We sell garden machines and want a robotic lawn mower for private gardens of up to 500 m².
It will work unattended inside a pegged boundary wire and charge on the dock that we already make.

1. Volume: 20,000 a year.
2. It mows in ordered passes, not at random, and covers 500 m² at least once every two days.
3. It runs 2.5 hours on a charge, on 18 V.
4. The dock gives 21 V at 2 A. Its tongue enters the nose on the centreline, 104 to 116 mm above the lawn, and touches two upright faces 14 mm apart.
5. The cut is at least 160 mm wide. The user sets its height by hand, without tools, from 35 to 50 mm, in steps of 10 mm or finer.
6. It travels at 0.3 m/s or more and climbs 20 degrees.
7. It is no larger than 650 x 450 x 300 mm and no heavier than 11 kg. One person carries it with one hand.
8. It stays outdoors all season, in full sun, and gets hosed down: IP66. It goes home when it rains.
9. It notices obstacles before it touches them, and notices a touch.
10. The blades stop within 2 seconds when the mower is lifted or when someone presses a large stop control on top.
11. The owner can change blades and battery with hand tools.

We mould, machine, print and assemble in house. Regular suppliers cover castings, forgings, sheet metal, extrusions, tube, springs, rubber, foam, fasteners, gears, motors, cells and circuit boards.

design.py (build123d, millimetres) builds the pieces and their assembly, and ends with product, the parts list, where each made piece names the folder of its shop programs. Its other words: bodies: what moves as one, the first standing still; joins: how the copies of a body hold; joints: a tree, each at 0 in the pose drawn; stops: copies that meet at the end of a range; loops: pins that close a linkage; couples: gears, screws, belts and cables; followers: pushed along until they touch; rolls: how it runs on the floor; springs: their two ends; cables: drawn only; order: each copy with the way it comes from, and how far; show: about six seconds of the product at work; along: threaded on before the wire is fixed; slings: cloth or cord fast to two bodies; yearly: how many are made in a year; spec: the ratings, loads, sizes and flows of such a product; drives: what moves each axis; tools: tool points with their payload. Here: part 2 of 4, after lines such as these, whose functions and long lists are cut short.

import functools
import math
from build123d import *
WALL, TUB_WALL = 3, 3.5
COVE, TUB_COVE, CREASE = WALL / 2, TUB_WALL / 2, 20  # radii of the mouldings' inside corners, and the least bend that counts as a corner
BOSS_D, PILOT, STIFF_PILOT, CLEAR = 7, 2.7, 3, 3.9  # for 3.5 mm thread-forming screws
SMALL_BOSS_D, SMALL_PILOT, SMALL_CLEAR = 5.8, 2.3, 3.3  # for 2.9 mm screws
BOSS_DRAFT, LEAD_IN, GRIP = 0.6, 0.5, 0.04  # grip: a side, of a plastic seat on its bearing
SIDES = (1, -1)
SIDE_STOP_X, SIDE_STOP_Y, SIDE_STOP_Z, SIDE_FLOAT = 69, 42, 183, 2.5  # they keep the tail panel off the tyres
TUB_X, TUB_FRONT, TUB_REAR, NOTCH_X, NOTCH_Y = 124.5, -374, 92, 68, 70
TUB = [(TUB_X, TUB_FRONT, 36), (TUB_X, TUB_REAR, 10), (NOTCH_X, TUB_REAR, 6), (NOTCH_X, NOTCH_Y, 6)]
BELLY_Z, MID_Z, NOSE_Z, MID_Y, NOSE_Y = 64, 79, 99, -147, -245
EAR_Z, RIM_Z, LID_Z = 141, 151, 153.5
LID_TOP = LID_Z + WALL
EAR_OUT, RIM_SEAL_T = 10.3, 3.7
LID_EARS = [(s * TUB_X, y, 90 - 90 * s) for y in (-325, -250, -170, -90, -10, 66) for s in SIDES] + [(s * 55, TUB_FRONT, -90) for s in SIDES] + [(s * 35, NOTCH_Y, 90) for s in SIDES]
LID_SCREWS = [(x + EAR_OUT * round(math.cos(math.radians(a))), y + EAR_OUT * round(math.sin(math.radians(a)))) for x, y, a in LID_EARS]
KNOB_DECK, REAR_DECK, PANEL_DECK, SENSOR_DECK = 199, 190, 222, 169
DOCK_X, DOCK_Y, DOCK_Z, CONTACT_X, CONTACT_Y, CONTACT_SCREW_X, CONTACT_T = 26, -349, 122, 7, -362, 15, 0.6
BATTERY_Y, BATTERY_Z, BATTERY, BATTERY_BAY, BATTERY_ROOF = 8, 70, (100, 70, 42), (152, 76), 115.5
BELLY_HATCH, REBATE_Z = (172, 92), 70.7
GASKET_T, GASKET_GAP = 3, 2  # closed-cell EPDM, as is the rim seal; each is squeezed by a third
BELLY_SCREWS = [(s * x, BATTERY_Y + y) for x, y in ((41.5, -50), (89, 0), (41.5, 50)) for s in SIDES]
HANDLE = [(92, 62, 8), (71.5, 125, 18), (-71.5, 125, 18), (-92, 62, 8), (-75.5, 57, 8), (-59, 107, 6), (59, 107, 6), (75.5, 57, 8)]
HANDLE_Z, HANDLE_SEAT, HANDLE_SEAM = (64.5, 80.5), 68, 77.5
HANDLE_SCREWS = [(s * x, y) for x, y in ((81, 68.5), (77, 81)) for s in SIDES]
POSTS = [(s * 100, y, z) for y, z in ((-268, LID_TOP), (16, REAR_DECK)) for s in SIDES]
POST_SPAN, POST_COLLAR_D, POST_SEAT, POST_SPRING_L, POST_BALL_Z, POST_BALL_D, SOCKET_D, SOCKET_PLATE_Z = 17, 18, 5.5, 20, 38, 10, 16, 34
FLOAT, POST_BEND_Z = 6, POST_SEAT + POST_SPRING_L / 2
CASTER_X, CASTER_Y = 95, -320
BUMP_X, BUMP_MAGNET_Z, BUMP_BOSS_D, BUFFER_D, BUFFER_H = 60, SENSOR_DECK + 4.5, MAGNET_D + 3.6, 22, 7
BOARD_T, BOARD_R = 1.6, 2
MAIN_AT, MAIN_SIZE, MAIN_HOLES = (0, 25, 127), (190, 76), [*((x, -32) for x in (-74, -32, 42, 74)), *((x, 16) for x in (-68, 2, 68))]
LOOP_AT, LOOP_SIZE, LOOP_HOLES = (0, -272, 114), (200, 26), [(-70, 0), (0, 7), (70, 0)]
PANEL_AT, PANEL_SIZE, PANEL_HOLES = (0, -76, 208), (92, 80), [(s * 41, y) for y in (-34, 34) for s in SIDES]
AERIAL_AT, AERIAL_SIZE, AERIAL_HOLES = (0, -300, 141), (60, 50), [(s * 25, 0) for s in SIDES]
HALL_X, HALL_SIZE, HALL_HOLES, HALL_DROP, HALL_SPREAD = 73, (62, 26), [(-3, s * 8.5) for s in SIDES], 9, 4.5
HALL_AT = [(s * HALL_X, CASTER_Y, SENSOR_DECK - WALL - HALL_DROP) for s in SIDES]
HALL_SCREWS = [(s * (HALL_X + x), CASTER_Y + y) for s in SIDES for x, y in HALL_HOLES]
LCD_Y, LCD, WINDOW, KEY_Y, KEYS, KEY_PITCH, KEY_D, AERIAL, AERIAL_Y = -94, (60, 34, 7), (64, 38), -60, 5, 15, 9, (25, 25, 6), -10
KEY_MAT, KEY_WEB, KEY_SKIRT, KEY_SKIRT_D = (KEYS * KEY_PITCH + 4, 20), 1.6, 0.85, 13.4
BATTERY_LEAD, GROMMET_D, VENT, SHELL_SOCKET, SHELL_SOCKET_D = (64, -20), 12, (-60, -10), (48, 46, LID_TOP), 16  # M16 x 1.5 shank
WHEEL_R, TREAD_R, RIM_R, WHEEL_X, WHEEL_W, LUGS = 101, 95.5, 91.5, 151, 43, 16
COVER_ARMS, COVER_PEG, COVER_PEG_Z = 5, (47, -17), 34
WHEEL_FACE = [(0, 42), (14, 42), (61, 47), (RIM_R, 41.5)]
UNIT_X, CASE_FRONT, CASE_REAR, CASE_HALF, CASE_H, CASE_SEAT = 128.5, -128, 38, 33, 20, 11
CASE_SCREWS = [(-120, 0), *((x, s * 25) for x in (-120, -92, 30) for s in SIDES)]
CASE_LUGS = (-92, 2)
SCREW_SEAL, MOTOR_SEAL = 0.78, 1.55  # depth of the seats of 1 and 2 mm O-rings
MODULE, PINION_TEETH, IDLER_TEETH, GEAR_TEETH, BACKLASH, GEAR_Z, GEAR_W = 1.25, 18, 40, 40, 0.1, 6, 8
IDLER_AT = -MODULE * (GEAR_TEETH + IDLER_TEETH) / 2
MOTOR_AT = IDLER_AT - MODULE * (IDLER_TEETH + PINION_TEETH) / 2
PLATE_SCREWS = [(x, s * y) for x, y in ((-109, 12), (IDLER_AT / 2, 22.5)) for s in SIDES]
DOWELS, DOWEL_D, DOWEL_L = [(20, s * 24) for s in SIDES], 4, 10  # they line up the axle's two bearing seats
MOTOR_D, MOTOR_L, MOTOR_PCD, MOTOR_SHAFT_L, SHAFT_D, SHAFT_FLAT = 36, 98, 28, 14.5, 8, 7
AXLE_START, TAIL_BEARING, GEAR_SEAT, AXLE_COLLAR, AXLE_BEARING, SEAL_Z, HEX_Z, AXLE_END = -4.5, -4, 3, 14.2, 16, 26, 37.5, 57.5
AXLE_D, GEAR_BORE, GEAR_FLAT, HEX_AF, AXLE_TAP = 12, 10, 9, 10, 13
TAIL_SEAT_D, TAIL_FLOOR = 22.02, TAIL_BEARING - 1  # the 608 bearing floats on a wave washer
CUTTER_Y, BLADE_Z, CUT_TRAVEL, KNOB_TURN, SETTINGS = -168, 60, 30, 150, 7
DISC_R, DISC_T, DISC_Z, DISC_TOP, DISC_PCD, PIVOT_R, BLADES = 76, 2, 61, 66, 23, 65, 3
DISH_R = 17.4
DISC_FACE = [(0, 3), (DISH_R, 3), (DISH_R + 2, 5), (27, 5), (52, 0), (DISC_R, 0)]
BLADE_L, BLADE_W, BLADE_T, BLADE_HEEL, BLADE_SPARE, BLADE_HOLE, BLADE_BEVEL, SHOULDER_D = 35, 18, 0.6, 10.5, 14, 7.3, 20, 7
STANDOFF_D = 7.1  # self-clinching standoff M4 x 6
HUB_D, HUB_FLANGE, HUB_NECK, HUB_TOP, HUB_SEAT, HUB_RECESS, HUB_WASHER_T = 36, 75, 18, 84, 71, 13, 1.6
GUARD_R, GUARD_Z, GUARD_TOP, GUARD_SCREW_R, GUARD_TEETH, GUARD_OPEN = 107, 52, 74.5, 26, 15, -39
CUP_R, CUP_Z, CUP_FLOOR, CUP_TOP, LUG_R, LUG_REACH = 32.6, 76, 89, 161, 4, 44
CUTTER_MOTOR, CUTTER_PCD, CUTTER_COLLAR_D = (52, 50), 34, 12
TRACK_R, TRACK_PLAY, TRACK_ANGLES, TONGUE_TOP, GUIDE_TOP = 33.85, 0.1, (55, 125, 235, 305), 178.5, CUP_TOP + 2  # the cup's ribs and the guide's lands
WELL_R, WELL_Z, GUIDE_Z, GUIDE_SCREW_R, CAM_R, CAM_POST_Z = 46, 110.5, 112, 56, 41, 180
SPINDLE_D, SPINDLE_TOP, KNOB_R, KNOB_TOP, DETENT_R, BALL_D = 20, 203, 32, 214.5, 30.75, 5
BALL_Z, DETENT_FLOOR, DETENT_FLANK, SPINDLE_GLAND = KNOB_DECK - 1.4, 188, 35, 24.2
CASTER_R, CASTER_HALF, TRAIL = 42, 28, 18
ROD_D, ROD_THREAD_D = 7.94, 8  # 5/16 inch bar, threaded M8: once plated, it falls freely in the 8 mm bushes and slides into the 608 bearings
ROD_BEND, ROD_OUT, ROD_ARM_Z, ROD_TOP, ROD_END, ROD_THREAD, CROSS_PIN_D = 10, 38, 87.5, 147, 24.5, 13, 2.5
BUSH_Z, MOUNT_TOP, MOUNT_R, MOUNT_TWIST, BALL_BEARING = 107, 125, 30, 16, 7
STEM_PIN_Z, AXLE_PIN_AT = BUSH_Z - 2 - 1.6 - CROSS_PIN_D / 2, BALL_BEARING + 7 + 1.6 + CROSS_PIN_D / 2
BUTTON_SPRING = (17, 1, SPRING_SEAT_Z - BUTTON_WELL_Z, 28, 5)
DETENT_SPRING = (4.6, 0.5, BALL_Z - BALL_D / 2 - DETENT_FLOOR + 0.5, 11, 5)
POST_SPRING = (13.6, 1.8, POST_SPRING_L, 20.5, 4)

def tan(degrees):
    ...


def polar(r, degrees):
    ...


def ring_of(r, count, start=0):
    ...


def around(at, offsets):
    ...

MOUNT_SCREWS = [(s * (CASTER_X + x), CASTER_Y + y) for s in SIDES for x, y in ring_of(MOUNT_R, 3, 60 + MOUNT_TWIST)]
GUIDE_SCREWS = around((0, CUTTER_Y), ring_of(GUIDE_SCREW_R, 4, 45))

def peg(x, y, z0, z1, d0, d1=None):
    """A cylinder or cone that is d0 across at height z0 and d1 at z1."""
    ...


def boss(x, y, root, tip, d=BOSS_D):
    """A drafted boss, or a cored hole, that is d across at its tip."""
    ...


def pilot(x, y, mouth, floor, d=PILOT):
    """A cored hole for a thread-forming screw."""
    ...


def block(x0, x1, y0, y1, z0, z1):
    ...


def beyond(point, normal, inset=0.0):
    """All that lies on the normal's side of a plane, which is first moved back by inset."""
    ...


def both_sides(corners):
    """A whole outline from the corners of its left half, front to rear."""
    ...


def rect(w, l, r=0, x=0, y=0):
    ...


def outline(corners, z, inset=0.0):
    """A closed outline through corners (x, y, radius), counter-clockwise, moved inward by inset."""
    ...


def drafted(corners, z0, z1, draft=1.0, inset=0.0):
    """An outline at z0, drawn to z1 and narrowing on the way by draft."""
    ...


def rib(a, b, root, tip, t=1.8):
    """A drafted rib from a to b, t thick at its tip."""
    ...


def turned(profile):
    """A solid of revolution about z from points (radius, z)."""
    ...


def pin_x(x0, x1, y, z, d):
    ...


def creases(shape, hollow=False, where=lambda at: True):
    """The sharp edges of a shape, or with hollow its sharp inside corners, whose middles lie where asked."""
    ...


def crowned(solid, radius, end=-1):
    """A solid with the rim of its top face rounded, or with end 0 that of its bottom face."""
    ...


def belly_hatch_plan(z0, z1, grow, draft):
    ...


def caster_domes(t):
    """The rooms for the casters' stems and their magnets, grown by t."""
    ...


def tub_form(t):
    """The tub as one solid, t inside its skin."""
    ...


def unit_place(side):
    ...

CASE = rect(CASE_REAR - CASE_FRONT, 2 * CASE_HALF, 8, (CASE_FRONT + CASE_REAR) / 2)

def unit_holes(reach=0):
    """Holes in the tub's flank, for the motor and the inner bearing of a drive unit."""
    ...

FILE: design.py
def make_tub():
    floor = NOSE_Z + TUB_WALL
    bosses = [(x, y, floor, NOSE_Z + 13) for x, y in MOUNT_SCREWS] + [(x, y, REBATE_Z + TUB_WALL, REBATE_Z + 13) for x, y in BELLY_SCREWS]
    posts = [(x, y, BATTERY_ROOF + TUB_WALL, MAIN_AT[2]) for x, y in around(MAIN_AT, MAIN_HOLES)] + [(x, y, floor, LOOP_AT[2]) for x, y in around(LOOP_AT, LOOP_HOLES)]
    behind_battery = block(-55, 55, 57, NOTCH_Y, BELLY_Z, MID_Z)  # here radii would leave lumps, at the belly hatch's rear screws
    with BuildPart() as room:
        add(tub_form(TUB_WALL))
        add([drafted(rect(8, 9, 0, s * 83.5, 55), BELLY_Z, REBATE_Z + TUB_WALL) for s in SIDES], mode=Mode.SUBTRACT)  # webs between the rebates of belly hatch and handle
        fillet(creases(room.part, where=lambda at: at.Z < RIM_Z and not behind_battery.is_inside(at)), TUB_COVE)
        add([boss(x, y, root - 1, tip) for x, y, root, tip in bosses], mode=Mode.SUBTRACT)
        add([boss(x, y, root - 2, tip, SMALL_BOSS_D) for x, y, root, tip in posts], mode=Mode.SUBTRACT)
        add([boss(x, y, HANDLE_Z[1], HANDLE_Z[1] + 16, 8.4) for x, y in HANDLE_SCREWS], mode=Mode.SUBTRACT)
        add([boss(x, y, MID_Z, GUIDE_Z) for x, y in GUIDE_SCREWS], mode=Mode.SUBTRACT)
        spokes = [around((0, CUTTER_Y), [polar(WELL_R + 2, a), polar(GUIDE_SCREW_R - 2.2, a)]) for a in range(45, 360, 90)]
        add([rib(a, b, MID_Z, WELL_Z - 2) for a, b in spokes], mode=Mode.SUBTRACT)
        for s in SIDES:  # floor ribs
            add([rib((s * (WELL_R + 2), CUTTER_Y), (s * 126, CUTTER_Y), MID_Z, MID_Z + 16), rib((s * 70, NOSE_Y - 1), (s * 70, -112), MID_Z, MID_Z + 14), rib((s * 40, TUB_FRONT), (s * 40, NOSE_Y + 1), NOSE_Z, floor + 7)], mode=Mode.SUBTRACT)
    with BuildPart() as ear:
        sections = [Wire.make_polygon([(x, -w, EAR_Z), (x, w, EAR_Z), (x, w - 0.3, EAR_Z - h), (x, 0.3 - w, EAR_Z - h)]) for x, w, h in ((0.5, 8, 3.6), (EAR_OUT + 4.2, 4.5, 2.4))]
        add(Solid.make_loft(sections, ruled=True))
        add(boss(EAR_OUT, 0, EAR_Z, LID_Z))
        add(pilot(EAR_OUT, 0, LID_Z, EAR_Z, STIFF_PILOT), mode=Mode.SUBTRACT)
    with BuildPart() as pad:  # sealing rib and bosses for a gear case
        add(drafted(CASE, -4.5, -GASKET_GAP, 1))
        add(drafted(CASE, -5, 0, -1, 3.1), mode=Mode.SUBTRACT)
        add([boss(x, y, -4.5, CASE_SEAT) for x, y in CASE_SCREWS])
        add([pilot(x, y, CASE_SEAT, -2, STIFF_PILOT) for x, y in CASE_SCREWS], mode=Mode.SUBTRACT)
    with BuildPart() as tub:
        add(tub_form(0))
        fillet(creases(tub.part, True, lambda at: not behind_battery.is_inside(at)), TUB_COVE)
        add(room.part, mode=Mode.SUBTRACT)
        add([dome - hollow - beyond((0, 0, RIM_Z), (0, 0, -1)) for dome, hollow in zip(caster_domes(TUB_WALL), caster_domes(0))])
        add([Pos(x, y) * Rot(0, 0, a) * ear.part for x, y, a in LID_EARS])
        for s in SIDES:
            add(unit_place(s) * pad.part)
            add([unit_place(s) * hole for hole in unit_holes()], mode=Mode.SUBTRACT)
            add([rib((s * (BATTERY[0] / 2 + 1.8), BATTERY_Y + k * 26), (s * (BATTERY[0] / 2 + 1.8), BATTERY_Y + k * 38.5), BATTERY_ROOF + 1, BATTERY_Z + 12) for k in SIDES])
            add([rib((s * 25, BATTERY_Y + k * (BATTERY[1] / 2 + 0.6)), (s * 25, BATTERY_Y + k * 38.5), BATTERY_ROOF + 1, BATTERY_Z + 12) for k in SIDES])
        add([rib((s * 10, y), (s * 20, y), DOCK_Z + 1, DOCK_Z - 1.5) for s in SIDES for y in (CONTACT_Y + k * (CONTACT_W / 2 + 1.1) for k in SIDES)])  # they keep the contacts from turning
        add([pilot(x, y, root - TUB_WALL, tip - 1.5, STIFF_PILOT) for x, y, root, tip in bosses], mode=Mode.SUBTRACT)
        add([pilot(x, y, tip, root - 0.8, SMALL_PILOT) for x, y, root, tip in posts], mode=Mode.SUBTRACT)
        add([pilot(x, y, HANDLE_Z[1], HANDLE_Z[1] + 14, 3.3) for x, y in HANDLE_SCREWS], mode=Mode.SUBTRACT)
        add([hole for x, y in GUIDE_SCREWS for hole in (pilot(x, y, GUIDE_Z, GUIDE_Z - 14, STIFF_PILOT), boss(x, y, MID_Z, GUIDE_Z - 17, 3))], mode=Mode.SUBTRACT)
        add([peg(s * CONTACT_SCREW_X, CONTACT_Y, DOCK_Z - 1, DOCK_Z + 4, 3.2) for s in SIDES], mode=Mode.SUBTRACT)
        add([peg(s * CASTER_X, CASTER_Y, NOSE_Z, NOSE_Z + 1.2, 31, 28.6) for s in SIDES], mode=Mode.SUBTRACT)  # chamfers for the roots of the caster mounts
        add(peg(*BATTERY_LEAD, BATTERY_ROOF - 1, BATTERY_ROOF + 4, GROMMET_D), mode=Mode.SUBTRACT)
    return tub.part


def lid_towers(t):
    """The raised decks of the lid, t inside their skin. The shell's side stops hang in the notch of the rear one."""
    notch = SIDE_STOP_X + BUMP_BOSS_D / 2 + SIDE_FLOAT - (SIDE_STOP_Z - LID_Z - 1) * tan(1.5)
    plans = [(both_sides([(116, -110, 14), (116, 62, 10), (notch, 62, 5), (notch, 22, 5)]), REAR_DECK), (both_sides([(74, -228, 62), (74, -98, 8)]), KNOB_DECK), (rect(104, 96, 7, 0, PANEL_AT[1]), PANEL_DECK)]
    plans += [(rect(84, 52, 8, s * 77, CASTER_Y), SENSOR_DECK) for s in SIDES]
    return [drafted(corners, LID_Z + 1 - t, top - t, 1.5, t) for corners, top in plans]


def tub_ring(z0, z1, outer, inner, draft=0.0):
    with BuildPart() as ring:
        add(drafted(both_sides(TUB), z0, z1, draft, outer))
        add(drafted(both_sides(TUB), z0, z1, -draft, inner), mode=Mode.SUBTRACT)
    return ring.part


def make_lid():
    under = PANEL_DECK - WALL
    hangers = [(x, y, under, PANEL_AT[2] + BOARD_T) for x, y in around(PANEL_AT, PANEL_HOLES)] + [(x, y, LID_Z, AERIAL_AT[2] + BOARD_T) for x, y in around(AERIAL_AT, AERIAL_HOLES)]
    hall_hangers = [(x, y, SENSOR_DECK - WALL, HALL_AT[0][2] + BOARD_T) for x, y in HALL_SCREWS]
    feet = [(x, y + s * POST_SPAN, z) for x, y, z in POSTS for s in SIDES]
    detent = (0, CUTTER_Y + DETENT_R)
    reach, top = BUFFER_D / 2 + FLOAT, BUMP_MAGNET_Z + 4.5
    with BuildPart() as fence:  # it ends the shell's float round each buffer, and drains toward the middle
        add(turned([(reach - 1.2, SENSOR_DECK), (reach + 4, SENSOR_DECK), (reach + 3, SENSOR_DECK + 1.2), (reach + 2.6, top), (reach + 0.1, top), (reach - 0.1, SENSOR_DECK + 1.2)]))
        for a in (60, 90, 120, 240, 270, 300):  # gussets
            add(Rot(0, 0, a) * Solid.make_loft([outline(rect(l, w, 0, reach + 1 + l / 2), z) for l, w, z in ((6.5, 2.2, SENSOR_DECK), (2, 1.8, top - 1))], ruled=True))
        add(drafted(rect(12, 3, 0, -reach), SENSOR_DECK, top + 1, -1), mode=Mode.SUBTRACT)
    with BuildPart() as lid:
        add(drafted(both_sides(TUB), LID_Z, LID_TOP, 2, -4.3))
        add(lid_towers(0))
        fillet(creases(lid.part, True), COVE)
        add([Pos(x, y) * Rot(0, 0, a) * drafted([(2, -9), (EAR_OUT + 4.2, -4.5, 2.5), (EAR_OUT + 4.2, 4.5, 2.5), (2, 9)], LID_Z, LID_TOP, 2) for x, y, a in LID_EARS])
        add([crowned(tower, COVE) for tower in lid_towers(WALL)], mode=Mode.SUBTRACT)
        add([Pos(s * BUMP_X, CASTER_Y) * Rot(0, 0, 90 - 90 * s) * fence.part for s in SIDES])
        add([tub_ring(LID_Z, LID_Z - 6, outer, outer + 2, 1) for outer in (-4.15, TUB_WALL - 0.55)])  # the groove for the rim seal
        add([boss(x, y, root + 1, tip, SMALL_BOSS_D) for x, y, root, tip in hangers + hall_hangers])
        add([boss(x, y, z - 1, z - 11, SMALL_BOSS_D) for x, y, z in feet])
        add([rib((-115, y), (115, y), REAR_DECK - 1, REAR_DECK - WALL - 8) for y in (-20, 10)] + [rib((-x, y), (x, y), LID_Z + 1, LID_Z - 4) for x, y in ((116, -354), (121, -240))])
        add([boss(0, CUTTER_Y, KNOB_DECK - 1, CAM_POST_Z + 4.4, SPINDLE_D + 5.4), boss(0, CUTTER_Y, KNOB_DECK - 1, KNOB_DECK - 5.5, SPINDLE_D + 9), boss(*detent, KNOB_DECK - 1, DETENT_FLOOR - 2, BALL_D + 4.4)])
        add([pilot(x, y, tip, root + 1, SMALL_PILOT) for x, y, root, tip in hangers + hall_hangers], mode=Mode.SUBTRACT)
        add([pilot(x, y, z, z - 9.5, SMALL_PILOT) for x, y, z in feet], mode=Mode.SUBTRACT)
        add([peg(x, y, LID_Z, LID_TOP, CLEAR) for x, y in LID_SCREWS], mode=Mode.SUBTRACT)
        add([boss(0, CUTTER_Y, KNOB_DECK, CAM_POST_Z, SPINDLE_D + 0.3), peg(0, CUTTER_Y, KNOB_DECK - 3, KNOB_DECK, SPINDLE_GLAND), peg(*detent, DETENT_FLOOR, KNOB_DECK, BALL_D + 0.3)], mode=Mode.SUBTRACT)
        add([drafted(rect(WINDOW[0] + 0.6, WINDOW[1] + 0.6, 3.3, 0, LCD_Y), PANEL_DECK - 1.1, PANEL_DECK, 0), drafted(rect(WINDOW[0] - 8, WINDOW[1] - 8, 1, 0, LCD_Y), under, PANEL_DECK, 0)], mode=Mode.SUBTRACT)
        add([peg(x, KEY_Y, under, PANEL_DECK, KEY_D + 0.8) for x in KEY_XS], mode=Mode.SUBTRACT)
        add([peg(*SHELL_SOCKET[:2], LID_Z, LID_TOP, SHELL_SOCKET_D + 0.2), peg(*VENT, REAR_DECK - WALL, REAR_DECK, 4)], mode=Mode.SUBTRACT)
        with BuildSketch(Plane(origin=(0, CUTTER_Y, KNOB_DECK))):  # a tick for each 5 mm of cutting height
            with PolarLocations(KNOB_R + 5, SETTINGS, 15, KNOB_TURN, endpoint=True):
                Rectangle(6, 1.2)
        extrude(amount=-0.5, mode=Mode.SUBTRACT)
    return lid.part


KEY_XS = [KEY_PITCH * (k - (KEYS - 1) / 2) for k in range(KEYS)]


def make_rim_seal():
    with BuildPart() as seal:
        add(tub_ring(0, RIM_SEAL_T, -1.35, TUB_WALL - 1.35))
    return seal.part


def make_key_mat():
    """It stands on the display board, and its web is bonded to the lid. Each key hangs in a thin, free skirt, with its plunger 0.2 over the switch."""
    high, plan = PANEL_DECK - WALL - PANEL_AT[2] - BOARD_T, rect(*KEY_MAT, 3)
    with BuildPart() as mat:
        add(drafted(plan, 0, high, 1))
        add(drafted(plan, 0, high - KEY_WEB, 1, 2), mode=Mode.SUBTRACT)
        for x in KEY_XS:
            add(peg(x, 0, high - KEY_WEB + KEY_SKIRT, high, KEY_SKIRT_D), mode=Mode.SUBTRACT)
            add([boss(x, 0, high - KEY_WEB, high + 5.2, KEY_D), boss(x, 0, high - KEY_WEB, 5.3, 4)])
    return mat.part


def make_window():
    with BuildPart() as window:
        with BuildSketch():
            RectangleRounded(*WINDOW, 3)
        extrude(amount=1)
    return window.part


def make_belly_hatch():
    rim = rect(*BELLY_HATCH, 8, 0, BATTERY_Y)
    with BuildPart() as hatch:
        add(belly_hatch_plan(BELLY_Z, BELLY_Z + 2.5, 0, 1))
        add(drafted(rim, BELLY_Z + 2.5, REBATE_Z - GASKET_GAP, 1, 4))
        add(drafted(rim, BELLY_Z + 2.5, REBATE_Z, -1, 6.2), mode=Mode.SUBTRACT)
        add([crowned(boss(x, y, BELLY_Z + 2.5, REBATE_Z, 11.2), TUB_COVE) for x, y in BELLY_SCREWS])
        add([rib((-70, y), (70, y), BELLY_Z + 2, BELLY_Z + 16, 1.4) for y in (BATTERY_Y + s * (BATTERY[1] / 2 + 1.4) for s in SIDES)])  # beams beside the pack keep the long edges on the gasket
        add([rib((x, BATTERY_Y - 40), (x, BATTERY_Y + 40), BELLY_Z + 2, REBATE_Z - GASKET_GAP, 1.5) for x in (-62, -41.5, 41.5, 62)])
        add([boss(x, y, BELLY_Z, BELLY_Z + 3.2, 7.6) for x, y in BELLY_SCREWS] + [peg(x, y, BELLY_Z, REBATE_Z, CLEAR) for x, y in BELLY_SCREWS], mode=Mode.SUBTRACT)
    return hatch.part


HATCH_GASKET = [rect(BELLY_HATCH[0] - 2 * inset, BELLY_HATCH[1] - 2 * inset, 8 - inset) for inset in (2.6, 7)]
CASE_GASKET = [rect(CASE_REAR - CASE_FRONT - 2 * inset, 2 * CASE_HALF - 2 * inset, 8 - inset, (CASE_FRONT + CASE_REAR) / 2) for inset in (-0.2, 3.3)]
PAD, PAD_T = rect(60, 40, 4), 4  # squeezed to 3.5


def flat_gasket(outer, inner, thickness):
    with BuildPart() as gasket:
        with BuildSketch():
            add(Face(outline(outer, 0)))
            add(Face(outline(inner, 0)), mode=Mode.SUBTRACT)
        extrude(amount=thickness)
    return gasket.part


def make_hatch_gasket():
    return flat_gasket(*HATCH_GASKET, GASKET_T)


def make_case_gasket():
    return flat_gasket(*CASE_GASKET, GASKET_T)


def make_battery_pad():
    with BuildPart() as pad:
        add(drafted(PAD, 0, PAD_T, 0))
    return pad.part


def handle_form(t):
    """The handle's lower half as one solid, t inside its skin."""
    low, seam = HANDLE_Z[0], HANDLE_SEAM
    levels = ((low + t, 3.6 + 0.53 * t), (low + 4 + t / 2, 0.3 + t), (seam + t, t)) if t else ((low, 3.6), (low + 1.2, 1.5), (low + 4, 0.3), (seam, 0))
    return Solid.make_loft([outline(HANDLE, z, inset) for z, inset in levels], ruled=True)


def make_handle():
    low, seam = HANDLE_Z[0], HANDLE_SEAM
    with BuildPart() as room:
        add(handle_form(WALL))
        add([boss(x, y, low, seam + 1, 13.4) for x, y in HANDLE_SCREWS], mode=Mode.SUBTRACT)
        add([rib((x, 105), (x, 127), low, seam - 1) for x in range(-50, 51, 25)], mode=Mode.SUBTRACT)
    with BuildPart() as handle:
        add(handle_form(0))
        add(room.part, mode=Mode.SUBTRACT)
        for x, y in HANDLE_SCREWS:
            add([boss(x, y, low, HANDLE_SEAT, 8.8), peg(x, y, low, seam, 4.8), boss(x, y, seam, HANDLE_SEAT + WALL, 8.4)], mode=Mode.SUBTRACT)
    return handle.part


def make_handle_cap():
    seam, top = HANDLE_SEAM, HANDLE_Z[1]
    with BuildPart() as cap:
        add(Solid.make_loft([outline(HANDLE, z, inset) for z, inset in ((seam, 0), (top - 1, 0.4), (top, 1.6))], ruled=True))
        add([peg(x, y, seam, top, 4.8) for x, y in HANDLE_SCREWS], mode=Mode.SUBTRACT)
    return cap.part


CONTACT_W, CONTACT_FOOT, CONTACT_DROP, CONTACT_BEND = 14, 13, 12, 1.8


def make_charging_contact():
    """The foot lies on z = 0 with its hole on the axis, and the blade stands up at -x."""
    blade = CONTACT_X - CONTACT_SCREW_X
    with BuildPart() as contact:
        with BuildSketch(Plane.XZ):
            Polygon((blade, 0), (blade + CONTACT_FOOT, 0), (blade + CONTACT_FOOT, CONTACT_T), (blade + CONTACT_T, CONTACT_T), (blade + CONTACT_T, CONTACT_DROP), (blade, CONTACT_DROP), align=None)
        extrude(amount=CONTACT_W / 2, both=True)
        for at, radius in ((CONTACT_T, CONTACT_BEND), (0, CONTACT_BEND + CONTACT_T)):
            fillet(contact.edges().filter_by(Axis.Y).sort_by_distance((blade + at, 0, at))[0], radius)
        add(peg(0, 0, 0, 1, 3.2), mode=Mode.SUBTRACT)
    return contact.part


def board(size, holes):
    with BuildPart() as bare:
        with BuildSketch():
            RectangleRounded(*size, BOARD_R)
            with Locations(*holes):
                Circle(1.6, mode=Mode.SUBTRACT)
        extrude(amount=BOARD_T)
    return bare.part


def make_main_board():
    return board(MAIN_SIZE, MAIN_HOLES)


def make_boundary_board():
    return board(LOOP_SIZE, LOOP_HOLES)


def make_display_board():
    return board(PANEL_SIZE, PANEL_HOLES)


def make_antenna_board():
    return board(AERIAL_SIZE, AERIAL_HOLES)


def make_hall_board():
    return board(HALL_SIZE, HALL_HOLES)


# ---- Drive units and wheels

@functools.cache
def case_form(t):
    """The gear case as one solid, t inside its skin."""
    with BuildPart() as form:
        body = drafted(CASE, -t, CASE_H - t, 1, t)
        add(crowned(body, t / 2) if t else body)
        add([boss(x, y, CASE_H + 1, CASE_SEAT + WALL - t, 7.8 + 1.5 * t) for x, y in CASE_SCREWS], mode=Mode.SUBTRACT)
        add(drafted(rect(34, 34, 6, -95), CASE_H - 0.8 - t, CASE_H + 1, -2, -t), mode=Mode.SUBTRACT)
    return form.part


def make_gear_case():
    gears_top = GEAR_Z + GEAR_W
    with BuildPart() as case:
        add(case_form(0))
        add(case_form(WALL), mode=Mode.SUBTRACT)
        add([boss(x, y, CASE_H - 2, WALL, SMALL_BOSS_D) for x, y in PLATE_SCREWS])
        add([boss(x, y, CASE_H - 2, WALL, 2 * DOWEL_D) for x, y in DOWELS])
        add([drafted(rect(8, 2.4, 0.8, x, s * CASE_HALF), 0, 13, 1) for x in CASE_LUGS for s in SIDES])
        add(boss(IDLER_AT, 0, CASE_H - 2, gears_top + 0.3, 11))
        add(turned([(0, AXLE_BEARING), (17, AXLE_BEARING), (17.1, CASE_H), (16.9, SEAL_Z - 0.5), (14.1, SEAL_Z + 1.5), (13.9, SEAL_Z + 7.5), (0, SEAL_Z + 7.5)]))
        fillet(creases(case.part, True, lambda at: abs(at.Z - CASE_H) < 0.1), COVE)
        add(turned([(0, AXLE_BEARING), (14.5, AXLE_BEARING), (14 - GRIP, AXLE_BEARING + 0.5), (14 - GRIP, AXLE_BEARING + 8), (12, AXLE_BEARING + 8), (12, AXLE_BEARING + 8.5), (9.5, AXLE_BEARING + 8.5), (9.5, SEAL_Z),
                    (11, SEAL_Z), (11, SEAL_Z + 7), (11.3, SEAL_Z + 7.5), (0, SEAL_Z + 7.5)]), mode=Mode.SUBTRACT)  # seats of a 6001 bearing and a 12 x 22 x 7 seal
        add(peg(IDLER_AT, 0, gears_top, 18.2, 6.1), mode=Mode.SUBTRACT)
        add([pilot(x, y, WALL, CASE_H - WALL, SMALL_PILOT) for x, y in PLATE_SCREWS], mode=Mode.SUBTRACT)
        add([hole for x, y in DOWELS for hole in (peg(x, y, WALL, DOWEL_L, DOWEL_D - 0.03), pilot(x, y, WALL, CASE_H - WALL, DOWEL_D - 0.3))], mode=Mode.SUBTRACT)
        add([peg(x, y, CASE_SEAT - 1, CASE_H, CLEAR) for x, y in CASE_SCREWS], mode=Mode.SUBTRACT)
        add([peg(x, y, CASE_SEAT + WALL - SCREW_SEAL, CASE_H, 5.9) for x, y in CASE_SCREWS], mode=Mode.SUBTRACT)  # seats of the O-rings under the heads
    return case.part

def make_motor_plate():
    with BuildPart() as plate:
        add(drafted(rect(130, 39, 6, -49), WALL, 0, 1.5))
        add([peg(x, y, WALL, 0, 10, 9.8) for x, y in PLATE_SCREWS[2:]])
        add([drafted([(x, s * y, r) for x, y, r in ((4, 12, 0), (16, 12, 0), (25.5, 20, 3), (25.5, 28.6, 4), (14, 28.6, 4), (4, 19, 0))][::s], WALL, 0, 1.5) for s in SIDES])  # ears for the dowels
        add([boss(0, 0, 0, TAIL_FLOOR - WALL, 27), boss(IDLER_AT, 0, 0, -2, 11), boss(IDLER_AT, 0, WALL, GEAR_Z - 0.3, 11)])
        add(turned([(0, TAIL_FLOOR - 0.6), (8, TAIL_FLOOR - 0.6), (8, TAIL_FLOOR), (TAIL_SEAT_D / 2, TAIL_FLOOR), (TAIL_SEAT_D / 2, WALL - 0.5), (11.5, WALL), (0, WALL)]), mode=Mode.SUBTRACT)  # seat of a 608 bearing
        add([peg(MOTOR_AT, 0, 0, WALL, 22.2), peg(IDLER_AT, 0, 0, GEAR_Z, 5.95), *(peg(x, y, 0, WALL, DOWEL_D + 0.02) for x, y in DOWELS)], mode=Mode.SUBTRACT)
        add([peg(x, y, 0, WALL, SMALL_CLEAR) for x, y in PLATE_SCREWS + around((MOTOR_AT, 0), ring_of(MOTOR_PCD / 2, 4, 45))], mode=Mode.SUBTRACT)
    return plate.part


def teeth_face(count):
    """Involute teeth of 20 degrees, the first one on +x."""
    pitch = MODULE * count / 2
    base, root, tip = pitch * math.cos(math.radians(20)), pitch - 1.25 * MODULE, pitch + MODULE

    def half_angle(r):
        roll = math.acos(min(base / r, 1))
        return math.degrees((math.pi * MODULE / 2 - BACKLASH) / (2 * pitch) + tan(20) - math.radians(20) - math.tan(roll) + roll)

    radii, edges = [root + (tip - root) * k / 5 for k in range(6)], []
    for k in range(count):
        middle = 360 * k / count
        rising, falling = ([polar(r, middle + s * half_angle(r)) for r in radii] for s in (-1, 1))
        edges += [Edge.make_spline([Vector(*p) for p in rising]), Edge.make_line(rising[-1], falling[-1]), Edge.make_spline([Vector(*p) for p in reversed(falling)]),
                  Edge.make_line(falling[0], polar(root, middle + 360 / count - half_angle(root)))]
    return Face(Wire(edges))


def flatted_bore(d, flat, z0, z1):
    """A bore with a flat at +x."""
    return peg(0, 0, z0, z1, d) - block(flat - d / 2, d, -d, d, z0 - 1, z1 + 1)


def lead_in(d, z, way):
    """A chamfer of 45 degrees in the mouth of a bore, which lies at z; way points into the bore."""
    return turned([(0, z), (d / 2 + LEAD_IN, z), (0, z + way * (d / 2 + LEAD_IN))])


def make_pinion():
    with BuildPart() as pinion:
        extrude(teeth_face(PINION_TEETH), amount=GEAR_W, dir=(0, 0, 1))
        add([flatted_bore(SHAFT_D + 0.05, SHAFT_FLAT + 0.05, 0, GEAR_W), lead_in(SHAFT_D, 0, 1)], mode=Mode.SUBTRACT)
    return pinion.part


IDLER_BORE = 8


def make_idler():
    """It runs on a pressed-in bush. All the teeth are greased."""
    with BuildPart() as idler:
        extrude(teeth_face(IDLER_TEETH), amount=GEAR_W, dir=(0, 0, 1))
        add([peg(0, 0, 0, GEAR_W, IDLER_BORE), lead_in(IDLER_BORE, 0, 1)], mode=Mode.SUBTRACT)
    return idler.part


GEAR_HUB_D, GEAR_HUB_L = 16, GEAR_Z - GEAR_SEAT - 0.4


def make_axle_gear():
    with BuildPart() as gear:
        extrude(teeth_face(GEAR_TEETH), amount=GEAR_W, dir=(0, 0, 1))
        add(peg(0, 0, -GEAR_HUB_L, 0, GEAR_HUB_D))
        add([flatted_bore(GEAR_BORE + 0.05, GEAR_FLAT + 0.05, -GEAR_HUB_L, GEAR_W), lead_in(GEAR_BORE, GEAR_W, -1)], mode=Mode.SUBTRACT)
    return gear.part


AXLE_GRIP = 0.004  # a side, on the bearings' seats
AXLE = [(3.5, AXLE_START), (4 + AXLE_GRIP, AXLE_START + 0.5), (4 + AXLE_GRIP, GEAR_SEAT), (GEAR_BORE / 2, GEAR_SEAT), (GEAR_BORE / 2, AXLE_COLLAR), (7.5, AXLE_COLLAR), (7.5, AXLE_BEARING),
        (AXLE_D / 2 + AXLE_GRIP, AXLE_BEARING), (AXLE_D / 2 + AXLE_GRIP, AXLE_BEARING + 8), (AXLE_D / 2 - 0.01, AXLE_BEARING + 8.5), (AXLE_D / 2 - 0.01, AXLE_END - 2.5), (5, AXLE_END)]
AXLE_NECK = [(AXLE_D / 2 - 0.01, HEX_Z - 3), (4.9, HEX_Z), (4.9, HEX_Z + 0.8), (AXLE_D / 2 - 0.01, HEX_Z + 3.2)]  # a 20 degree lead-in for the seal's lip, DIN 3760


def make_axle():
    with BuildPart() as axle:
        add(turned([(0, AXLE_START), *AXLE[:-2], *AXLE_NECK, *AXLE[-2:], (0, AXLE_END)]))
        add(block(GEAR_FLAT - GEAR_BORE / 2, 9, -9, 9, AXLE_START, AXLE_COLLAR), mode=Mode.SUBTRACT)
        with BuildSketch(Plane.XY.offset(HEX_Z)):
            Circle(AXLE_D)
            RegularPolygon(HEX_AF / 2, 6, major_radius=False, mode=Mode.SUBTRACT)
        extrude(amount=AXLE_END - HEX_Z, mode=Mode.SUBTRACT)
        add([peg(0, 0, AXLE_END - AXLE_TAP, AXLE_END, 5), peg(0, 0, AXLE_END - AXLE_TAP - 3, AXLE_END, 4.2)], mode=Mode.SUBTRACT)
    return axle.part


SOCKET_END = UNIT_X + AXLE_END - WHEEL_X
COVER_PEGS = ring_of(COVER_PEG[0], COVER_ARMS, COVER_PEG[1])


def wheel_dome(lift, floor):
    """All that lies under the wheel's outer face, raised by lift."""
    return turned([(0, floor), (RIM_R + 2, floor), (RIM_R + 2, WHEEL_FACE[-1][1] + lift), *((r, z + lift) for r, z in reversed(WHEEL_FACE))])


@functools.cache
def hub_form(t):
    """The wheel's hub as one solid, t inside its skin. Its axis is z, pointing outward."""
    with BuildPart() as form:
        add(peg(0, 0, 1.5 - t, 50, 2 * (RIM_R + 0.4 - t), 2 * (RIM_R - 0.4 - t)))
        add(wheel_dome(-t, -5), mode=Mode.INTERSECT)
        add(boss(0, 0, 50, SOCKET_END + WALL - t, 13 + 2 * t), mode=Mode.SUBTRACT)
    return form.part


def make_wheel_hub():
    with BuildPart() as room:
        add(hub_form(WALL))
        fillet(creases(room.part, where=lambda at: at.Z > WHEEL_W / 2), COVE)
        add(boss(0, 0, 45, HEX_Z + UNIT_X - WHEEL_X + 0.5, 18), mode=Mode.SUBTRACT)
        spokes = [COVER_PEG[1] + 18 + 180 * k / COVER_ARMS for k in range(2 * COVER_ARMS)]
        add([rib(polar(8, a), polar(RIM_R, a), 47, 18, 1.6) for a in spokes], mode=Mode.SUBTRACT)
        add([boss(x, y, 47, COVER_PEG_Z, 10.6) for x, y in COVER_PEGS], mode=Mode.SUBTRACT)
    with BuildPart() as hub:
        add(hub_form(0))
        add(room.part, mode=Mode.SUBTRACT)
        with BuildSketch(Plane.XY.offset(SOCKET_END)):
            RegularPolygon(HEX_AF / 2 + 0.08, 6, major_radius=False)
        extrude(amount=-25, mode=Mode.SUBTRACT)
        add([peg(0, 0, SOCKET_END, 45, 5.5), *(boss(x, y, 50, COVER_PEG_Z - 1, 6.1) for x, y in COVER_PEGS)], mode=Mode.SUBTRACT)
    return hub.part


def make_tyre():
    middle = WHEEL_W / 2
    with BuildPart() as tyre:
        add(turned([(RIM_R - 2, 0), (TREAD_R - 1.8, 0), (TREAD_R - 0.8, 1), (TREAD_R, middle), (TREAD_R - 0.8, WHEEL_W - 1), (TREAD_R - 1.8, WHEEL_W), (RIM_R - 2, WHEEL_W)]))
        for end, start in ((0.6, 180 / LUGS), (WHEEL_W - 0.6, 0)):  # two staggered rows of lugs
            sections = [Wire.make_polygon([(TREAD_R - 2, -w - 2.4, z), (top, -w, z), (top, w, z), (TREAD_R - 2, w + 2.4, z)]) for z, top, w in ((middle, WHEEL_R, 2.4), (end, WHEEL_R - 0.4, 2))]
            with PolarLocations(0, LUGS, start):
                add(Solid.make_loft(sections, ruled=True))
        add(hub_form(0), mode=Mode.SUBTRACT)
    return tyre.part


def make_wheel_cover():
    """Five swept arms round an open middle."""
    step = 360 / COVER_ARMS
    with BuildPart() as cover:
        with BuildSketch():
            with BuildLine():
                for k in range(COVER_ARMS):
                    ThreePointArc(*(polar(73, a - k * step) for a in (11, -7, -26)))
                    Polyline(polar(73, -26 - k * step), polar(55, -22 - k * step), polar(73, 11 - (k + 1) * step))
            make_face()
            with PolarLocations(0, COVER_ARMS):
                add(Face(outline([(*polar(r, a), c) for r, a, c in ((62, -16, 1), (63, 10, 2), (41, 49, 4), (17, 66, 1))], 0)), mode=Mode.SUBTRACT)
            Circle(7, mode=Mode.SUBTRACT)
        extrude(amount=60)
        add(wheel_dome(WALL, 30), mode=Mode.INTERSECT)
        add(wheel_dome(0, 20), mode=Mode.SUBTRACT)
        add([boss(x, y, 46.5, COVER_PEG_Z + 0.3, 5.7) for x, y in COVER_PEGS])
        add([pilot(x, y, COVER_PEG_Z, 45.5, SMALL_PILOT) for x, y in COVER_PEGS], mode=Mode.SUBTRACT)
    return cover.part


def make_wheel_disc():
    """It closes the wheel's inner side."""
    with BuildPart() as disc:
        add(turned([(19, 1), (RIM_R - 3.3, 1), (RIM_R - 3.4, 3.2), (19, 3.2)]))
        with PolarLocations(RIM_R - 4, COVER_ARMS, COVER_PEG[1] + 180 / COVER_ARMS):  # drain notches
            add(drafted(rect(14, 8, 1), 0, 4, -1), mode=Mode.SUBTRACT)
        add([boss(x, y, 3.2, COVER_PEG_Z, 10.6) for x, y in COVER_PEGS])
        add([boss(x, y, 1, COVER_PEG_Z - 2.2, 6.8) for x, y in COVER_PEGS] + [peg(x, y, 1, COVER_PEG_Z, SMALL_CLEAR) for x, y in COVER_PEGS], mode=Mode.SUBTRACT)
    return disc.part


# ---- Casters

def rod_path(side):
    """Corners of a caster rod, from the top of its stem to the end of its axle."""
    return [Vector(side * x, y, z) for x, y, z in ((0, 0, ROD_TOP), (0, 0, ROD_ARM_Z), (-ROD_OUT, 0, ROD_ARM_Z), (-ROD_OUT, TRAIL, CASTER_R), (ROD_END, TRAIL, CASTER_R))]


def caster_rod(side):
    with BuildPart() as rod:
        with BuildLine() as path:
            FilletPolyline(*rod_path(side), radius=ROD_BEND)
        with BuildSketch(Plane.XY.offset(ROD_TOP)):
            Circle(ROD_D / 2)
        sweep(path=path.wire())
        add([pin_x(-5, 5, 0, STEM_PIN_Z, CROSS_PIN_D), axle_pin_place(side) * peg(0, 0, -5, 5, CROSS_PIN_D)], mode=Mode.SUBTRACT)
    return rod.part


def axle_pin_place(side):
    return Pos(-side * AXLE_PIN_AT, TRAIL, CASTER_R) * Rot(math.degrees(math.atan2(TRAIL, ROD_ARM_Z - CASTER_R)), 0, 0)


def make_left_caster_rod():
    return caster_rod(1)


def make_right_caster_rod():
    return caster_rod(-1)


def make_caster_mount():
    with BuildPart() as mount:
        add(drafted([(*polar(MOUNT_R + 12, a), 6) for a in (60, 180, 300)], NOSE_Z, NOSE_Z - WALL, 2))
        add(turned([(0, NOSE_Z), (13.8, NOSE_Z), (13.4, BUSH_Z + 2.8), (9.2, BUSH_Z + 2.8), (8.9, MOUNT_TOP), (0, MOUNT_TOP)]))
        fillet(creases(mount.part, True), COVE)
        add(turned([(18.2, NOSE_Z - WALL), (18.4, NOSE_Z - WALL - 1.5), (19.8, NOSE_Z - WALL - 1.5), (20, NOSE_Z - WALL)]))
        with PolarLocations(0, 3, 60):  # ribs toward the screws
            add([rib((19.2, y), (25.4, y), NOSE_Z - WALL, NOSE_Z - WALL - 1.2, 1.4) for y in (-3, 3)])
        add(crowned(turned([(0, NOSE_Z - WALL), (13, NOSE_Z - WALL), (11, NOSE_Z), (10.6, BUSH_Z), (0, BUSH_Z)]), COVE), mode=Mode.SUBTRACT)
        for mouth, way in ((BUSH_Z, 1), (MOUNT_TOP, -1)):  # seats of two 8 x 12 bushes
            add(turned([(r, mouth + way * z) for r, z in ((0, 0), (6.3, 0), (6.03, 0.5), (6 - GRIP, 3.3), (6 - GRIP, 6.3), (5, 6.3), (4.9, (MOUNT_TOP - BUSH_Z) / 2), (0, (MOUNT_TOP - BUSH_Z) / 2))]), mode=Mode.SUBTRACT)
        add([peg(x, y, NOSE_Z - WALL, NOSE_Z, CLEAR) for x, y in ring_of(MOUNT_R, 3, 60)], mode=Mode.SUBTRACT)
    return mount.part


def make_caster_half():
    """Half a ball, welded to its twin at z = 0."""
    with BuildPart() as room:
        Sphere(CASTER_R - WALL, rotation=(90, 0, 0))
        add(block(-50, 50, -50, 50, -1, CASTER_HALF - WALL), mode=Mode.INTERSECT)
        add([boss(0, 0, CASTER_HALF, BALL_BEARING - 2.5, 28), *(rib(polar(13, a), polar(CASTER_R, a), CASTER_HALF, 2, 1.6) for a in range(30, 360, 60))], mode=Mode.SUBTRACT)
    with BuildPart() as half:
        Sphere(CASTER_R)
        add(block(-50, 50, -50, 50, 0, CASTER_HALF), mode=Mode.INTERSECT)
        add(room.part, mode=Mode.SUBTRACT)
        seat = BALL_BEARING + 7
        add(turned([(0, 0), (9, 0), (9, BALL_BEARING), (11 - GRIP, BALL_BEARING), (11 - GRIP, seat), (11.3, seat + 0.5), (11.5, CASTER_HALF), (0, CASTER_HALF)]), mode=Mode.SUBTRACT)  # seat of a 608 bearing
        add([boss(x, y, 0, -2.5, 1.4) for x, y in ring_of(CASTER_R - WALL / 2, 2, 15)])  # pins and holes that locate the twin
        add([peg(x, y, 0, 2.8, 1.6) for x, y in ring_of(CASTER_R - WALL / 2, 2, -15)], mode=Mode.SUBTRACT)
    return half.part


def make_caster_cap():
    with BuildPart() as cap:
        add(turned([(0, 0.4), (6, 0.4), (7, 0), (11.8, 0), (11.7, -5), (9.8, -5), (9.7, -1.6), (0, -1.4)]))
    return cap.part


SPACER = (12, 1.5)


def make_caster_spacer():
    with BuildPart() as spacer:
        with BuildSketch():
            Circle(SPACER[0] / 2)
            Circle(SPACER[0] / 2 - SPACER[1], mode=Mode.SUBTRACT)
        extrude(amount=BALL_BEARING, both=True)
    return spacer.part


# ---- Cutter and height unit, each about the cutter's axis

def disc_back(face):
    """The other face of the sheet."""
    slopes = [math.atan2(b[1] - a[1], b[0] - a[0]) for a, b in zip(face, face[1:])]
    return [(r - DISC_T * math.tan((u + v) / 2), z + DISC_T) for (r, z), u, v in zip(face, [0, *slopes], [*slopes, 0])]


def make_disc():
    """The dish in its middle centres it on the hub's chamfer."""
    with BuildPart() as disc:
        add(turned([*DISC_FACE, *reversed(disc_back(DISC_FACE))]))
        add([drafted(slot, -1, 8, 0) for slot in DISC_SLOTS], mode=Mode.SUBTRACT)
        for spots, d in DISC_HOLES:
            add([peg(x, y, -1, 8, d) for x, y in spots], mode=Mode.SUBTRACT)
    return disc.part


BLADE_ANGLES = [-90 + 360 * k / BLADES for k in range(BLADES)]
DISC_SCREWS = ring_of(DISC_PCD / 2, 3, -45)
DISC_HOLES = [(DISC_SCREWS, 4.5), ([polar(PIVOT_R, a) for a in BLADE_ANGLES], STANDOFF_D), ([polar(57, a + 60) for a in BLADE_ANGLES], 6)]
BLADE_SLOTS = [rect(w, l, 1, x, s * y) for w, l, x, y in ((3, 6, 55.5, 5), (7, 3, 67, 13)) for s in SIDES]  # round each blade's seat
DISC_SLOTS = [[(*polar(math.hypot(x, y), a + math.degrees(math.atan2(y, x))), r) for x, y, r in slot] for a in BLADE_ANGLES for slot in BLADE_SLOTS]
BLADE = rect(BLADE_L, BLADE_W, 1, BLADE_L / 2 - BLADE_HEEL)


def make_blade():
    with BuildPart() as blade:
        add(drafted(BLADE, 0, BLADE_T, 0))
        add([peg(x, 0, 0, BLADE_T, BLADE_HOLE) for x in (0, BLADE_SPARE)], mode=Mode.SUBTRACT)
        for s in SIDES:  # both long edges are ground
            add(beyond((0, s * BLADE_W / 2, 0), (0, s * tan(BLADE_BEVEL), 1)), mode=Mode.SUBTRACT)
    return blade.part


BLADE_PLAY, BLADE_THREAD, BLADE_NECK, BLADE_HEAD, BLADE_KEY = DISC_Z - BLADE_Z, (2.1, 7), 3.1, (10, 2.8), (3, 2)


def make_blade_screw():
    """The head bears the blade at z = 0, and the shoulder seats on the standoff. The locking patch on its thread is left off"""
    d, h = BLADE_HEAD
    with BuildPart() as screw:
        add(turned([(0, -h), (d / 2 - 1.2, -h), (d / 2, -h + 1.2), (d / 2, 0), (SHOULDER_D / 2, 0), (SHOULDER_D / 2, BLADE_PLAY), (BLADE_NECK / 2, BLADE_PLAY), (BLADE_NECK / 2, BLADE_THREAD[0]), (2, BLADE_THREAD[0]), (2, BLADE_THREAD[1]), (0, BLADE_THREAD[1])]))
        with BuildSketch(Plane.XY.offset(-h)):
            RegularPolygon(BLADE_KEY[0] / 2, 6, major_radius=False)
        extrude(amount=BLADE_KEY[1], mode=Mode.SUBTRACT)
    return screw.part


HUB_PILOT = HUB_D / 2 - (DISH_R - DISC_T * tan(22.5) - 0.05)


def make_disc_hub():
    """The screw draws its top against the collar of the motor's shaft."""
    with BuildPart() as hub:
        add(turned([(HUB_RECESS / 2, DISC_TOP), (HUB_D / 2 - HUB_PILOT, DISC_TOP), (HUB_D / 2, DISC_TOP + HUB_PILOT), (HUB_D / 2, HUB_FLANGE), (HUB_NECK / 2, HUB_FLANGE), (HUB_NECK / 2, HUB_TOP - 0.5), (HUB_NECK / 2 - 0.5, HUB_TOP), (0, HUB_TOP), (0, HUB_SEAT), (HUB_RECESS / 2, HUB_SEAT)]))
        add([flatted_bore(SHAFT_D + 0.05, SHAFT_FLAT + 0.05, HUB_SEAT, HUB_TOP), lead_in(SHAFT_D, HUB_TOP, -1)], mode=Mode.SUBTRACT)
        add([peg(x, y, DISC_TOP, HUB_FLANGE, 4) for x, y in DISC_SCREWS], mode=Mode.SUBTRACT)
    return hub.part


GUARD_SCREWS = ring_of(GUARD_SCREW_R, 4)
CUTTER_SCREWS = ring_of(CUTTER_PCD / 2, 4, 45)


def guard_form(t):
    return turned([(0, GUARD_Z - 8 - t), (GUARD_R + 0.3 - t, GUARD_Z - 8 - t), (GUARD_R - 0.3 - t, 63.5 - 0.45 * t), (89 - 0.3 * t, GUARD_TOP - t), (0, GUARD_TOP - t)])


@functools.cache
def guard_cuts():
    """The open front of the guard, and the room under its rim and between its teeth."""
    with BuildPart() as cuts:
        add(block(-150, 150, -150, 150, 30, 90))
        add(beyond((0, GUARD_OPEN, GUARD_Z), (0, 1, 0.7)), mode=Mode.SUBTRACT)
        add(peg(0, 0, 20, 100, 2 * DISC_R + 2), mode=Mode.SUBTRACT)
        add(block(-150, 150, -150, 150, 0, GUARD_Z))
        tooth = Solid.make_loft([outline(rect(12, w, 0, GUARD_R), z) for w, z in ((2, GUARD_Z - 6), (5.5, GUARD_Z + 0.1))], ruled=True)
        with PolarLocations(0, GUARD_TEETH, 48, 84, endpoint=True):
            add(tooth, mode=Mode.SUBTRACT)
    return cuts.part


def make_guard():
    with BuildPart() as guard:
        add(guard_form(0))
        add(guard_form(2.5), mode=Mode.SUBTRACT)
        fillet(creases(guard.part, True), WALL)
        add(guard_cuts(), mode=Mode.SUBTRACT)
        add([peg(0, 0, 60, 80, HUB_D + 6), *(peg(x, y, 60, 80, CLEAR) for x, y in GUARD_SCREWS)], mode=Mode.SUBTRACT)
    return guard.part


def cup_ribs():
    """Four ribs with upright crests."""
    r = TRACK_R - TRACK_PLAY
    ridge = drafted([(r + 0.2, -0.7), (r + 0.2, 0.7), (r - 1.6, 2.8), (r - 1.6, -2.8)], GUIDE_Z - 2, TONGUE_TOP, 0) & peg(0, 0, GUIDE_Z - 2, TONGUE_TOP, 2 * r)
    return [Rot(0, 0, a) * ridge for a in TRACK_ANGLES]


def guide_lands(bore):
    """Four lands for the cup's ribs, out to the guide's wall."""
    land = drafted(rect(3, 5, 0, TRACK_R), GUIDE_Z, GUIDE_TOP, BOSS_DRAFT) - bore - lead_in(2 * TRACK_R, GUIDE_TOP, -1)
    return [Rot(0, 0, a) * land for a in TRACK_ANGLES]


def make_motor_cup():
    """Two tongues stand above the lugs, so that 36 mm of its ribs stay in the guide at the lowest cut."""
    top_r, floor = CUP_R + 0.8, CUP_FLOOR - WALL
    with BuildPart() as tongues:
        add(turned([(top_r - 2.7, CUP_TOP), (top_r, CUP_TOP), (top_r - 0.2, TONGUE_TOP), (top_r - 2.5, TONGUE_TOP)]))
        add(drafted(rect(46, 80), CUP_TOP, TONGUE_TOP, 2), mode=Mode.INTERSECT)
    with BuildPart() as cup:
        add(turned([(CUP_R - 2.6, CUP_Z), (CUP_R, CUP_Z), (top_r, CUP_TOP), (top_r - 2.7, CUP_TOP), (CUP_R - 2.8, CUP_FLOOR), (11.1, CUP_FLOOR), (11.1, floor), (CUP_R - 2.8, floor)]))
        fillet(creases(cup.part, True), COVE)
        for s in SIDES:  # lugs that ride on the ramps
            add(pin_x(s * (top_r - 1.5), s * LUG_REACH, 0, CUP_TOP, 2 * LUG_R))
        add(beyond((0, 0, CUP_TOP), (0, 0, 1)), mode=Mode.SUBTRACT)
        add([tongues.part, *cup_ribs()])
        add([boss(x, y, floor, GUARD_TOP) for x, y in GUARD_SCREWS] + [rib(polar(GUARD_SCREW_R + 2.2, a), polar(CUP_R - 1.5, a), floor, CUP_Z + 1) for a in range(0, 360, 90)])
        add([pilot(x, y, GUARD_TOP, floor + 0.5, STIFF_PILOT) for x, y in GUARD_SCREWS] + [peg(x, y, floor, CUP_FLOOR, 4.5) for x, y in CUTTER_SCREWS], mode=Mode.SUBTRACT)
        add(Pos(0, 0, CUP_FLOOR - MOTOR_SEAL) * make_ring(41.4, 46.8, MOTOR_SEAL), mode=Mode.SUBTRACT)  # groove for a 42 x 2 O-ring, round the screws
    return cup.part


def make_cup_guide():
    """Its lands are bored."""
    seat, top, bore = GUIDE_Z + WALL, GUIDE_TOP, TRACK_R + 0.2
    with BuildPart() as guide:
        add(turned([(bore, GUIDE_Z), (WELL_R + 5, GUIDE_Z), (WELL_R + 4.96, seat), (bore + 3.15, seat), (bore + 2.65, top), (bore + 0.5, top)]))
        fillet(creases(guide.part, True), COVE)
        add(guide_lands(peg(0, 0, GUIDE_Z, top, 2 * TRACK_R)))
        with PolarLocations(0, 4, 45):
            add(drafted([(WELL_R, -9), (GUIDE_SCREW_R + 5, -4.5, 3), (GUIDE_SCREW_R + 5, 4.5, 3), (WELL_R, 9)], GUIDE_Z, seat, 2))
        add(drafted(rect(90, 2 * LUG_R + 0.3), CUP_TOP - CUT_TRAVEL - LUG_R - 1.5, top + 1, -0.55), mode=Mode.SUBTRACT)  # slots for the cup's lugs
        add([peg(x, y, GUIDE_Z, seat, CLEAR) for x, y in ring_of(GUIDE_SCREW_R, 4, 45)], mode=Mode.SUBTRACT)
    return guide.part


CAM_POST_AT = (KNOB_TURN + 180) / 2


def make_height_sleeve():
    """Two helical ramps, with a post between the high end of each and the low end of the next."""
    foot, rise = GUIDE_Z + WALL, CUT_TRAVEL / KNOB_TURN
    low = CUP_TOP - CUT_TRAVEL - LUG_R * math.hypot(1, math.degrees(rise) / (CAM_R - 1.6))

    def section(a):
        z = low + rise * a
        lean = (z - foot) * tan(BOSS_DRAFT)
        return Wire.make_polygon([(*polar(r, a), h) for r, h in ((CAM_R - 2.1, foot + 1), (CAM_R + 2.1, foot + 1), (CAM_R + 2.1 - lean, z), (CAM_R - 2.1 + lean, z))])

    with BuildPart() as sleeve:
        add(turned([(CUP_R + 4.8 + COVE, foot), (CAM_R + 6.9, foot), (CAM_R + 7, foot + COVE), (CAM_R + 6.98, foot + WALL), (CUP_R + 4.9, foot + WALL), (CUP_R + 4.8, foot + COVE)]))  # chamfered to clear the guide's root
        with PolarLocations(0, 2):
            add(Solid.make_loft([section(a) for a in range(-12, KNOB_TURN + 13, 6)]))
        with PolarLocations(CAM_R - 0.3, 2, CAM_POST_AT):
            add([drafted(rect(5, 13), foot + 1, CAM_POST_Z, BOSS_DRAFT), drafted(rect(3.2, 7), CAM_POST_Z, CAM_POST_Z + 4, 1)])
    return sleeve.part


def make_knob_bridge():
    r, top = SPINDLE_D / 2, CAM_POST_Z + 4
    with BuildPart() as bridge:
        add(drafted([(CAM_R + 5, -6.5, 2), (CAM_R + 5, 6.5, 2), (0, 16, 30), (-CAM_R - 5, 6.5, 2), (-CAM_R - 5, -6.5, 2), (0, -16, 30)], CAM_POST_Z, top, 1.5))
        add([boss(0, 0, top, SPINDLE_TOP, SPINDLE_D - 0.2), drafted(rect(9, 9, 1), SPINDLE_TOP, KNOB_TOP - 2.5, BOSS_DRAFT)])
        add([boss(0, 0, CAM_POST_Z, SPINDLE_TOP - 4.5, 2 * r - 6.4), pilot(0, 0, KNOB_TOP - 2.5, SPINDLE_TOP - 2.5, STIFF_PILOT)], mode=Mode.SUBTRACT)
        add([drafted(rect(3.5, 7.3, 0, s * (CAM_R - 0.3)), CAM_POST_Z, top, 1) for s in SIDES], mode=Mode.SUBTRACT)
    return bridge.part


BRIDGE_AT = CAM_POST_AT - KNOB_TURN


def knob_detents():
    """V notches for the ball."""
    apex = BALL_Z + (BALL_D / 2 + 0.01) / math.cos(math.radians(DETENT_FLANK))
    notch = Plane.YZ.location * drafted([(0, apex), (-3, apex - 3 * tan(DETENT_FLANK)), (3, apex - 3 * tan(DETENT_FLANK))], KNOB_R - 4, KNOB_R + 5, 0)
    return [Rot(0, 0, 90 - BRIDGE_AT - KNOB_TURN * k / (SETTINGS - 1)) * notch for k in range(SETTINGS)]


def make_height_knob():
    """Its pointer is at +x."""
    foot, under = KNOB_DECK + 0.5, KNOB_TOP - 2.5
    with BuildPart() as knob:
        add(turned([(KNOB_R - 2.5, foot), (KNOB_R, foot), (KNOB_R - 0.3, KNOB_TOP - 1), (KNOB_R - 1.3, KNOB_TOP), (0, KNOB_TOP), (0, under), (KNOB_R - 2.8, under)]))
        add(turned([(SPINDLE_D / 2 + 0.6, foot), (SPINDLE_D / 2 + 2.4, foot), (SPINDLE_D / 2 + 2.6, under), (SPINDLE_D / 2 + 0.4, under)]))  # keeps the O-ring in
        fillet(creases(knob.part, True), (KNOB_TOP - under) / 2)
        add(drafted(rect(13.2, 13.2, 2), under, SPINDLE_TOP + 0.3, BOSS_DRAFT))
        add(drafted(rect(9.15, 9.15, 1), SPINDLE_TOP, under, BOSS_DRAFT), mode=Mode.SUBTRACT)
        add([boss(x, y, foot, KNOB_TOP - 2, 2.4) for x, y in ring_of(KNOB_R - 0.2, 24)[1:]])  # grip
        add(drafted([(KNOB_R + 3.5, 0, 0.6), (KNOB_R - 1, 2.6), (KNOB_R - 1, -2.6)], foot, foot + 6, 2))
        add(peg(0, 0, under, KNOB_TOP, CLEAR), mode=Mode.SUBTRACT)
        add(knob_detents(), mode=Mode.SUBTRACT)
    return knob.part


BELLOWS_FOLDS, BELLOWS_R, BELLOWS_T, BELLOWS_CUFF = 6, (CUP_R + 2.4, WELL_R - 1), 0.8, 1.8
BELLOWS_Z = (GUARD_TOP + 0.8, WELL_Z + 0.8)


def bellows_line(shift):
    """Round folds from the lower cuff to the upper, moved by shift toward the inside."""
    (low, high), (inner, outer) = BELLOWS_Z, BELLOWS_R
    bend = (high - low) / (4 * BELLOWS_FOLDS)
    at, edges = Vector(CUP_R, 0, low + shift), []
    for k in range(2 * BELLOWS_FOLDS):
        way = -1 if k % 2 else 1
        middle, r = Vector(inner + bend if k % 2 else outer - bend, 0, low + (2 * k + 1) * bend), bend - way * shift
        edges += [Edge.make_line(at, middle - Vector(0, 0, r)), Edge.make_three_point_arc(middle - Vector(0, 0, r), middle + Vector(way * r, 0, 0), middle + Vector(0, 0, r))]
        at = middle + Vector(0, 0, r)
    return [*edges, Edge.make_line(at, (WELL_R + 1, 0, at.Z))]


def make_bellows():
    """50 Shore A. Its folds open under far less than the cutter's weight."""
    inner, outer = bellows_line(BELLOWS_T / 2), bellows_line(-BELLOWS_T / 2)
    with BuildPart() as bellows:
        add(Solid.revolve(Face(Wire([*inner, Edge.make_line(inner[-1] @ 1, outer[-1] @ 1), *outer, Edge.make_line(outer[0] @ 0, inner[0] @ 0)])), 360, Axis.Z))
        for z, (r0, r1) in zip(BELLOWS_Z, ((CUP_R - 2.6, CUP_R + 1), (WELL_R - 0.5, WELL_R + 4))):
            add(Pos(0, 0, z - BELLOWS_CUFF / 2) * tube(2 * r1, r1 - r0, BELLOWS_CUFF))
    return bellows.part


def tube(outer, wall, length):
    with BuildPart() as coil:
        add(turned([(outer / 2 - wall, 0), (outer / 2, 0), (outer / 2, length), (outer / 2 - wall, length)]))
    return coil.part


def make_button_spring():
    return tube(*BUTTON_SPRING[:3])


def make_post_spring():
    return tube(*POST_SPRING[:3])


def make_detent_spring():
    return tube(*DETENT_SPRING[:3])


# ---- Bought parts, modelled simply

def recessed_head(d, h):
    with BuildPart() as head:
        add(turned([(0, 0), (d / 2, 0), (d / 2, 0.5 * h), (0.33 * d, h), (0, h)]))
        add([block(-0.26 * d, 0.26 * d, -0.06 * d, 0.06 * d, 0.55 * h, h), block(-0.06 * d, 0.06 * d, -0.26 * d, 0.26 * d, 0.55 * h, h)], mode=Mode.SUBTRACT)
    return head.part


def make_tapping_screw(d, length):
    with BuildPart() as screw:
        add(recessed_head(1.9 * d, 0.83 * d))
        add(turned([(0, -length), (0.1 * d, -length), (d / 2, 0.8 * d - length), (d / 2, 0), (0, 0)]))
    return screw.part
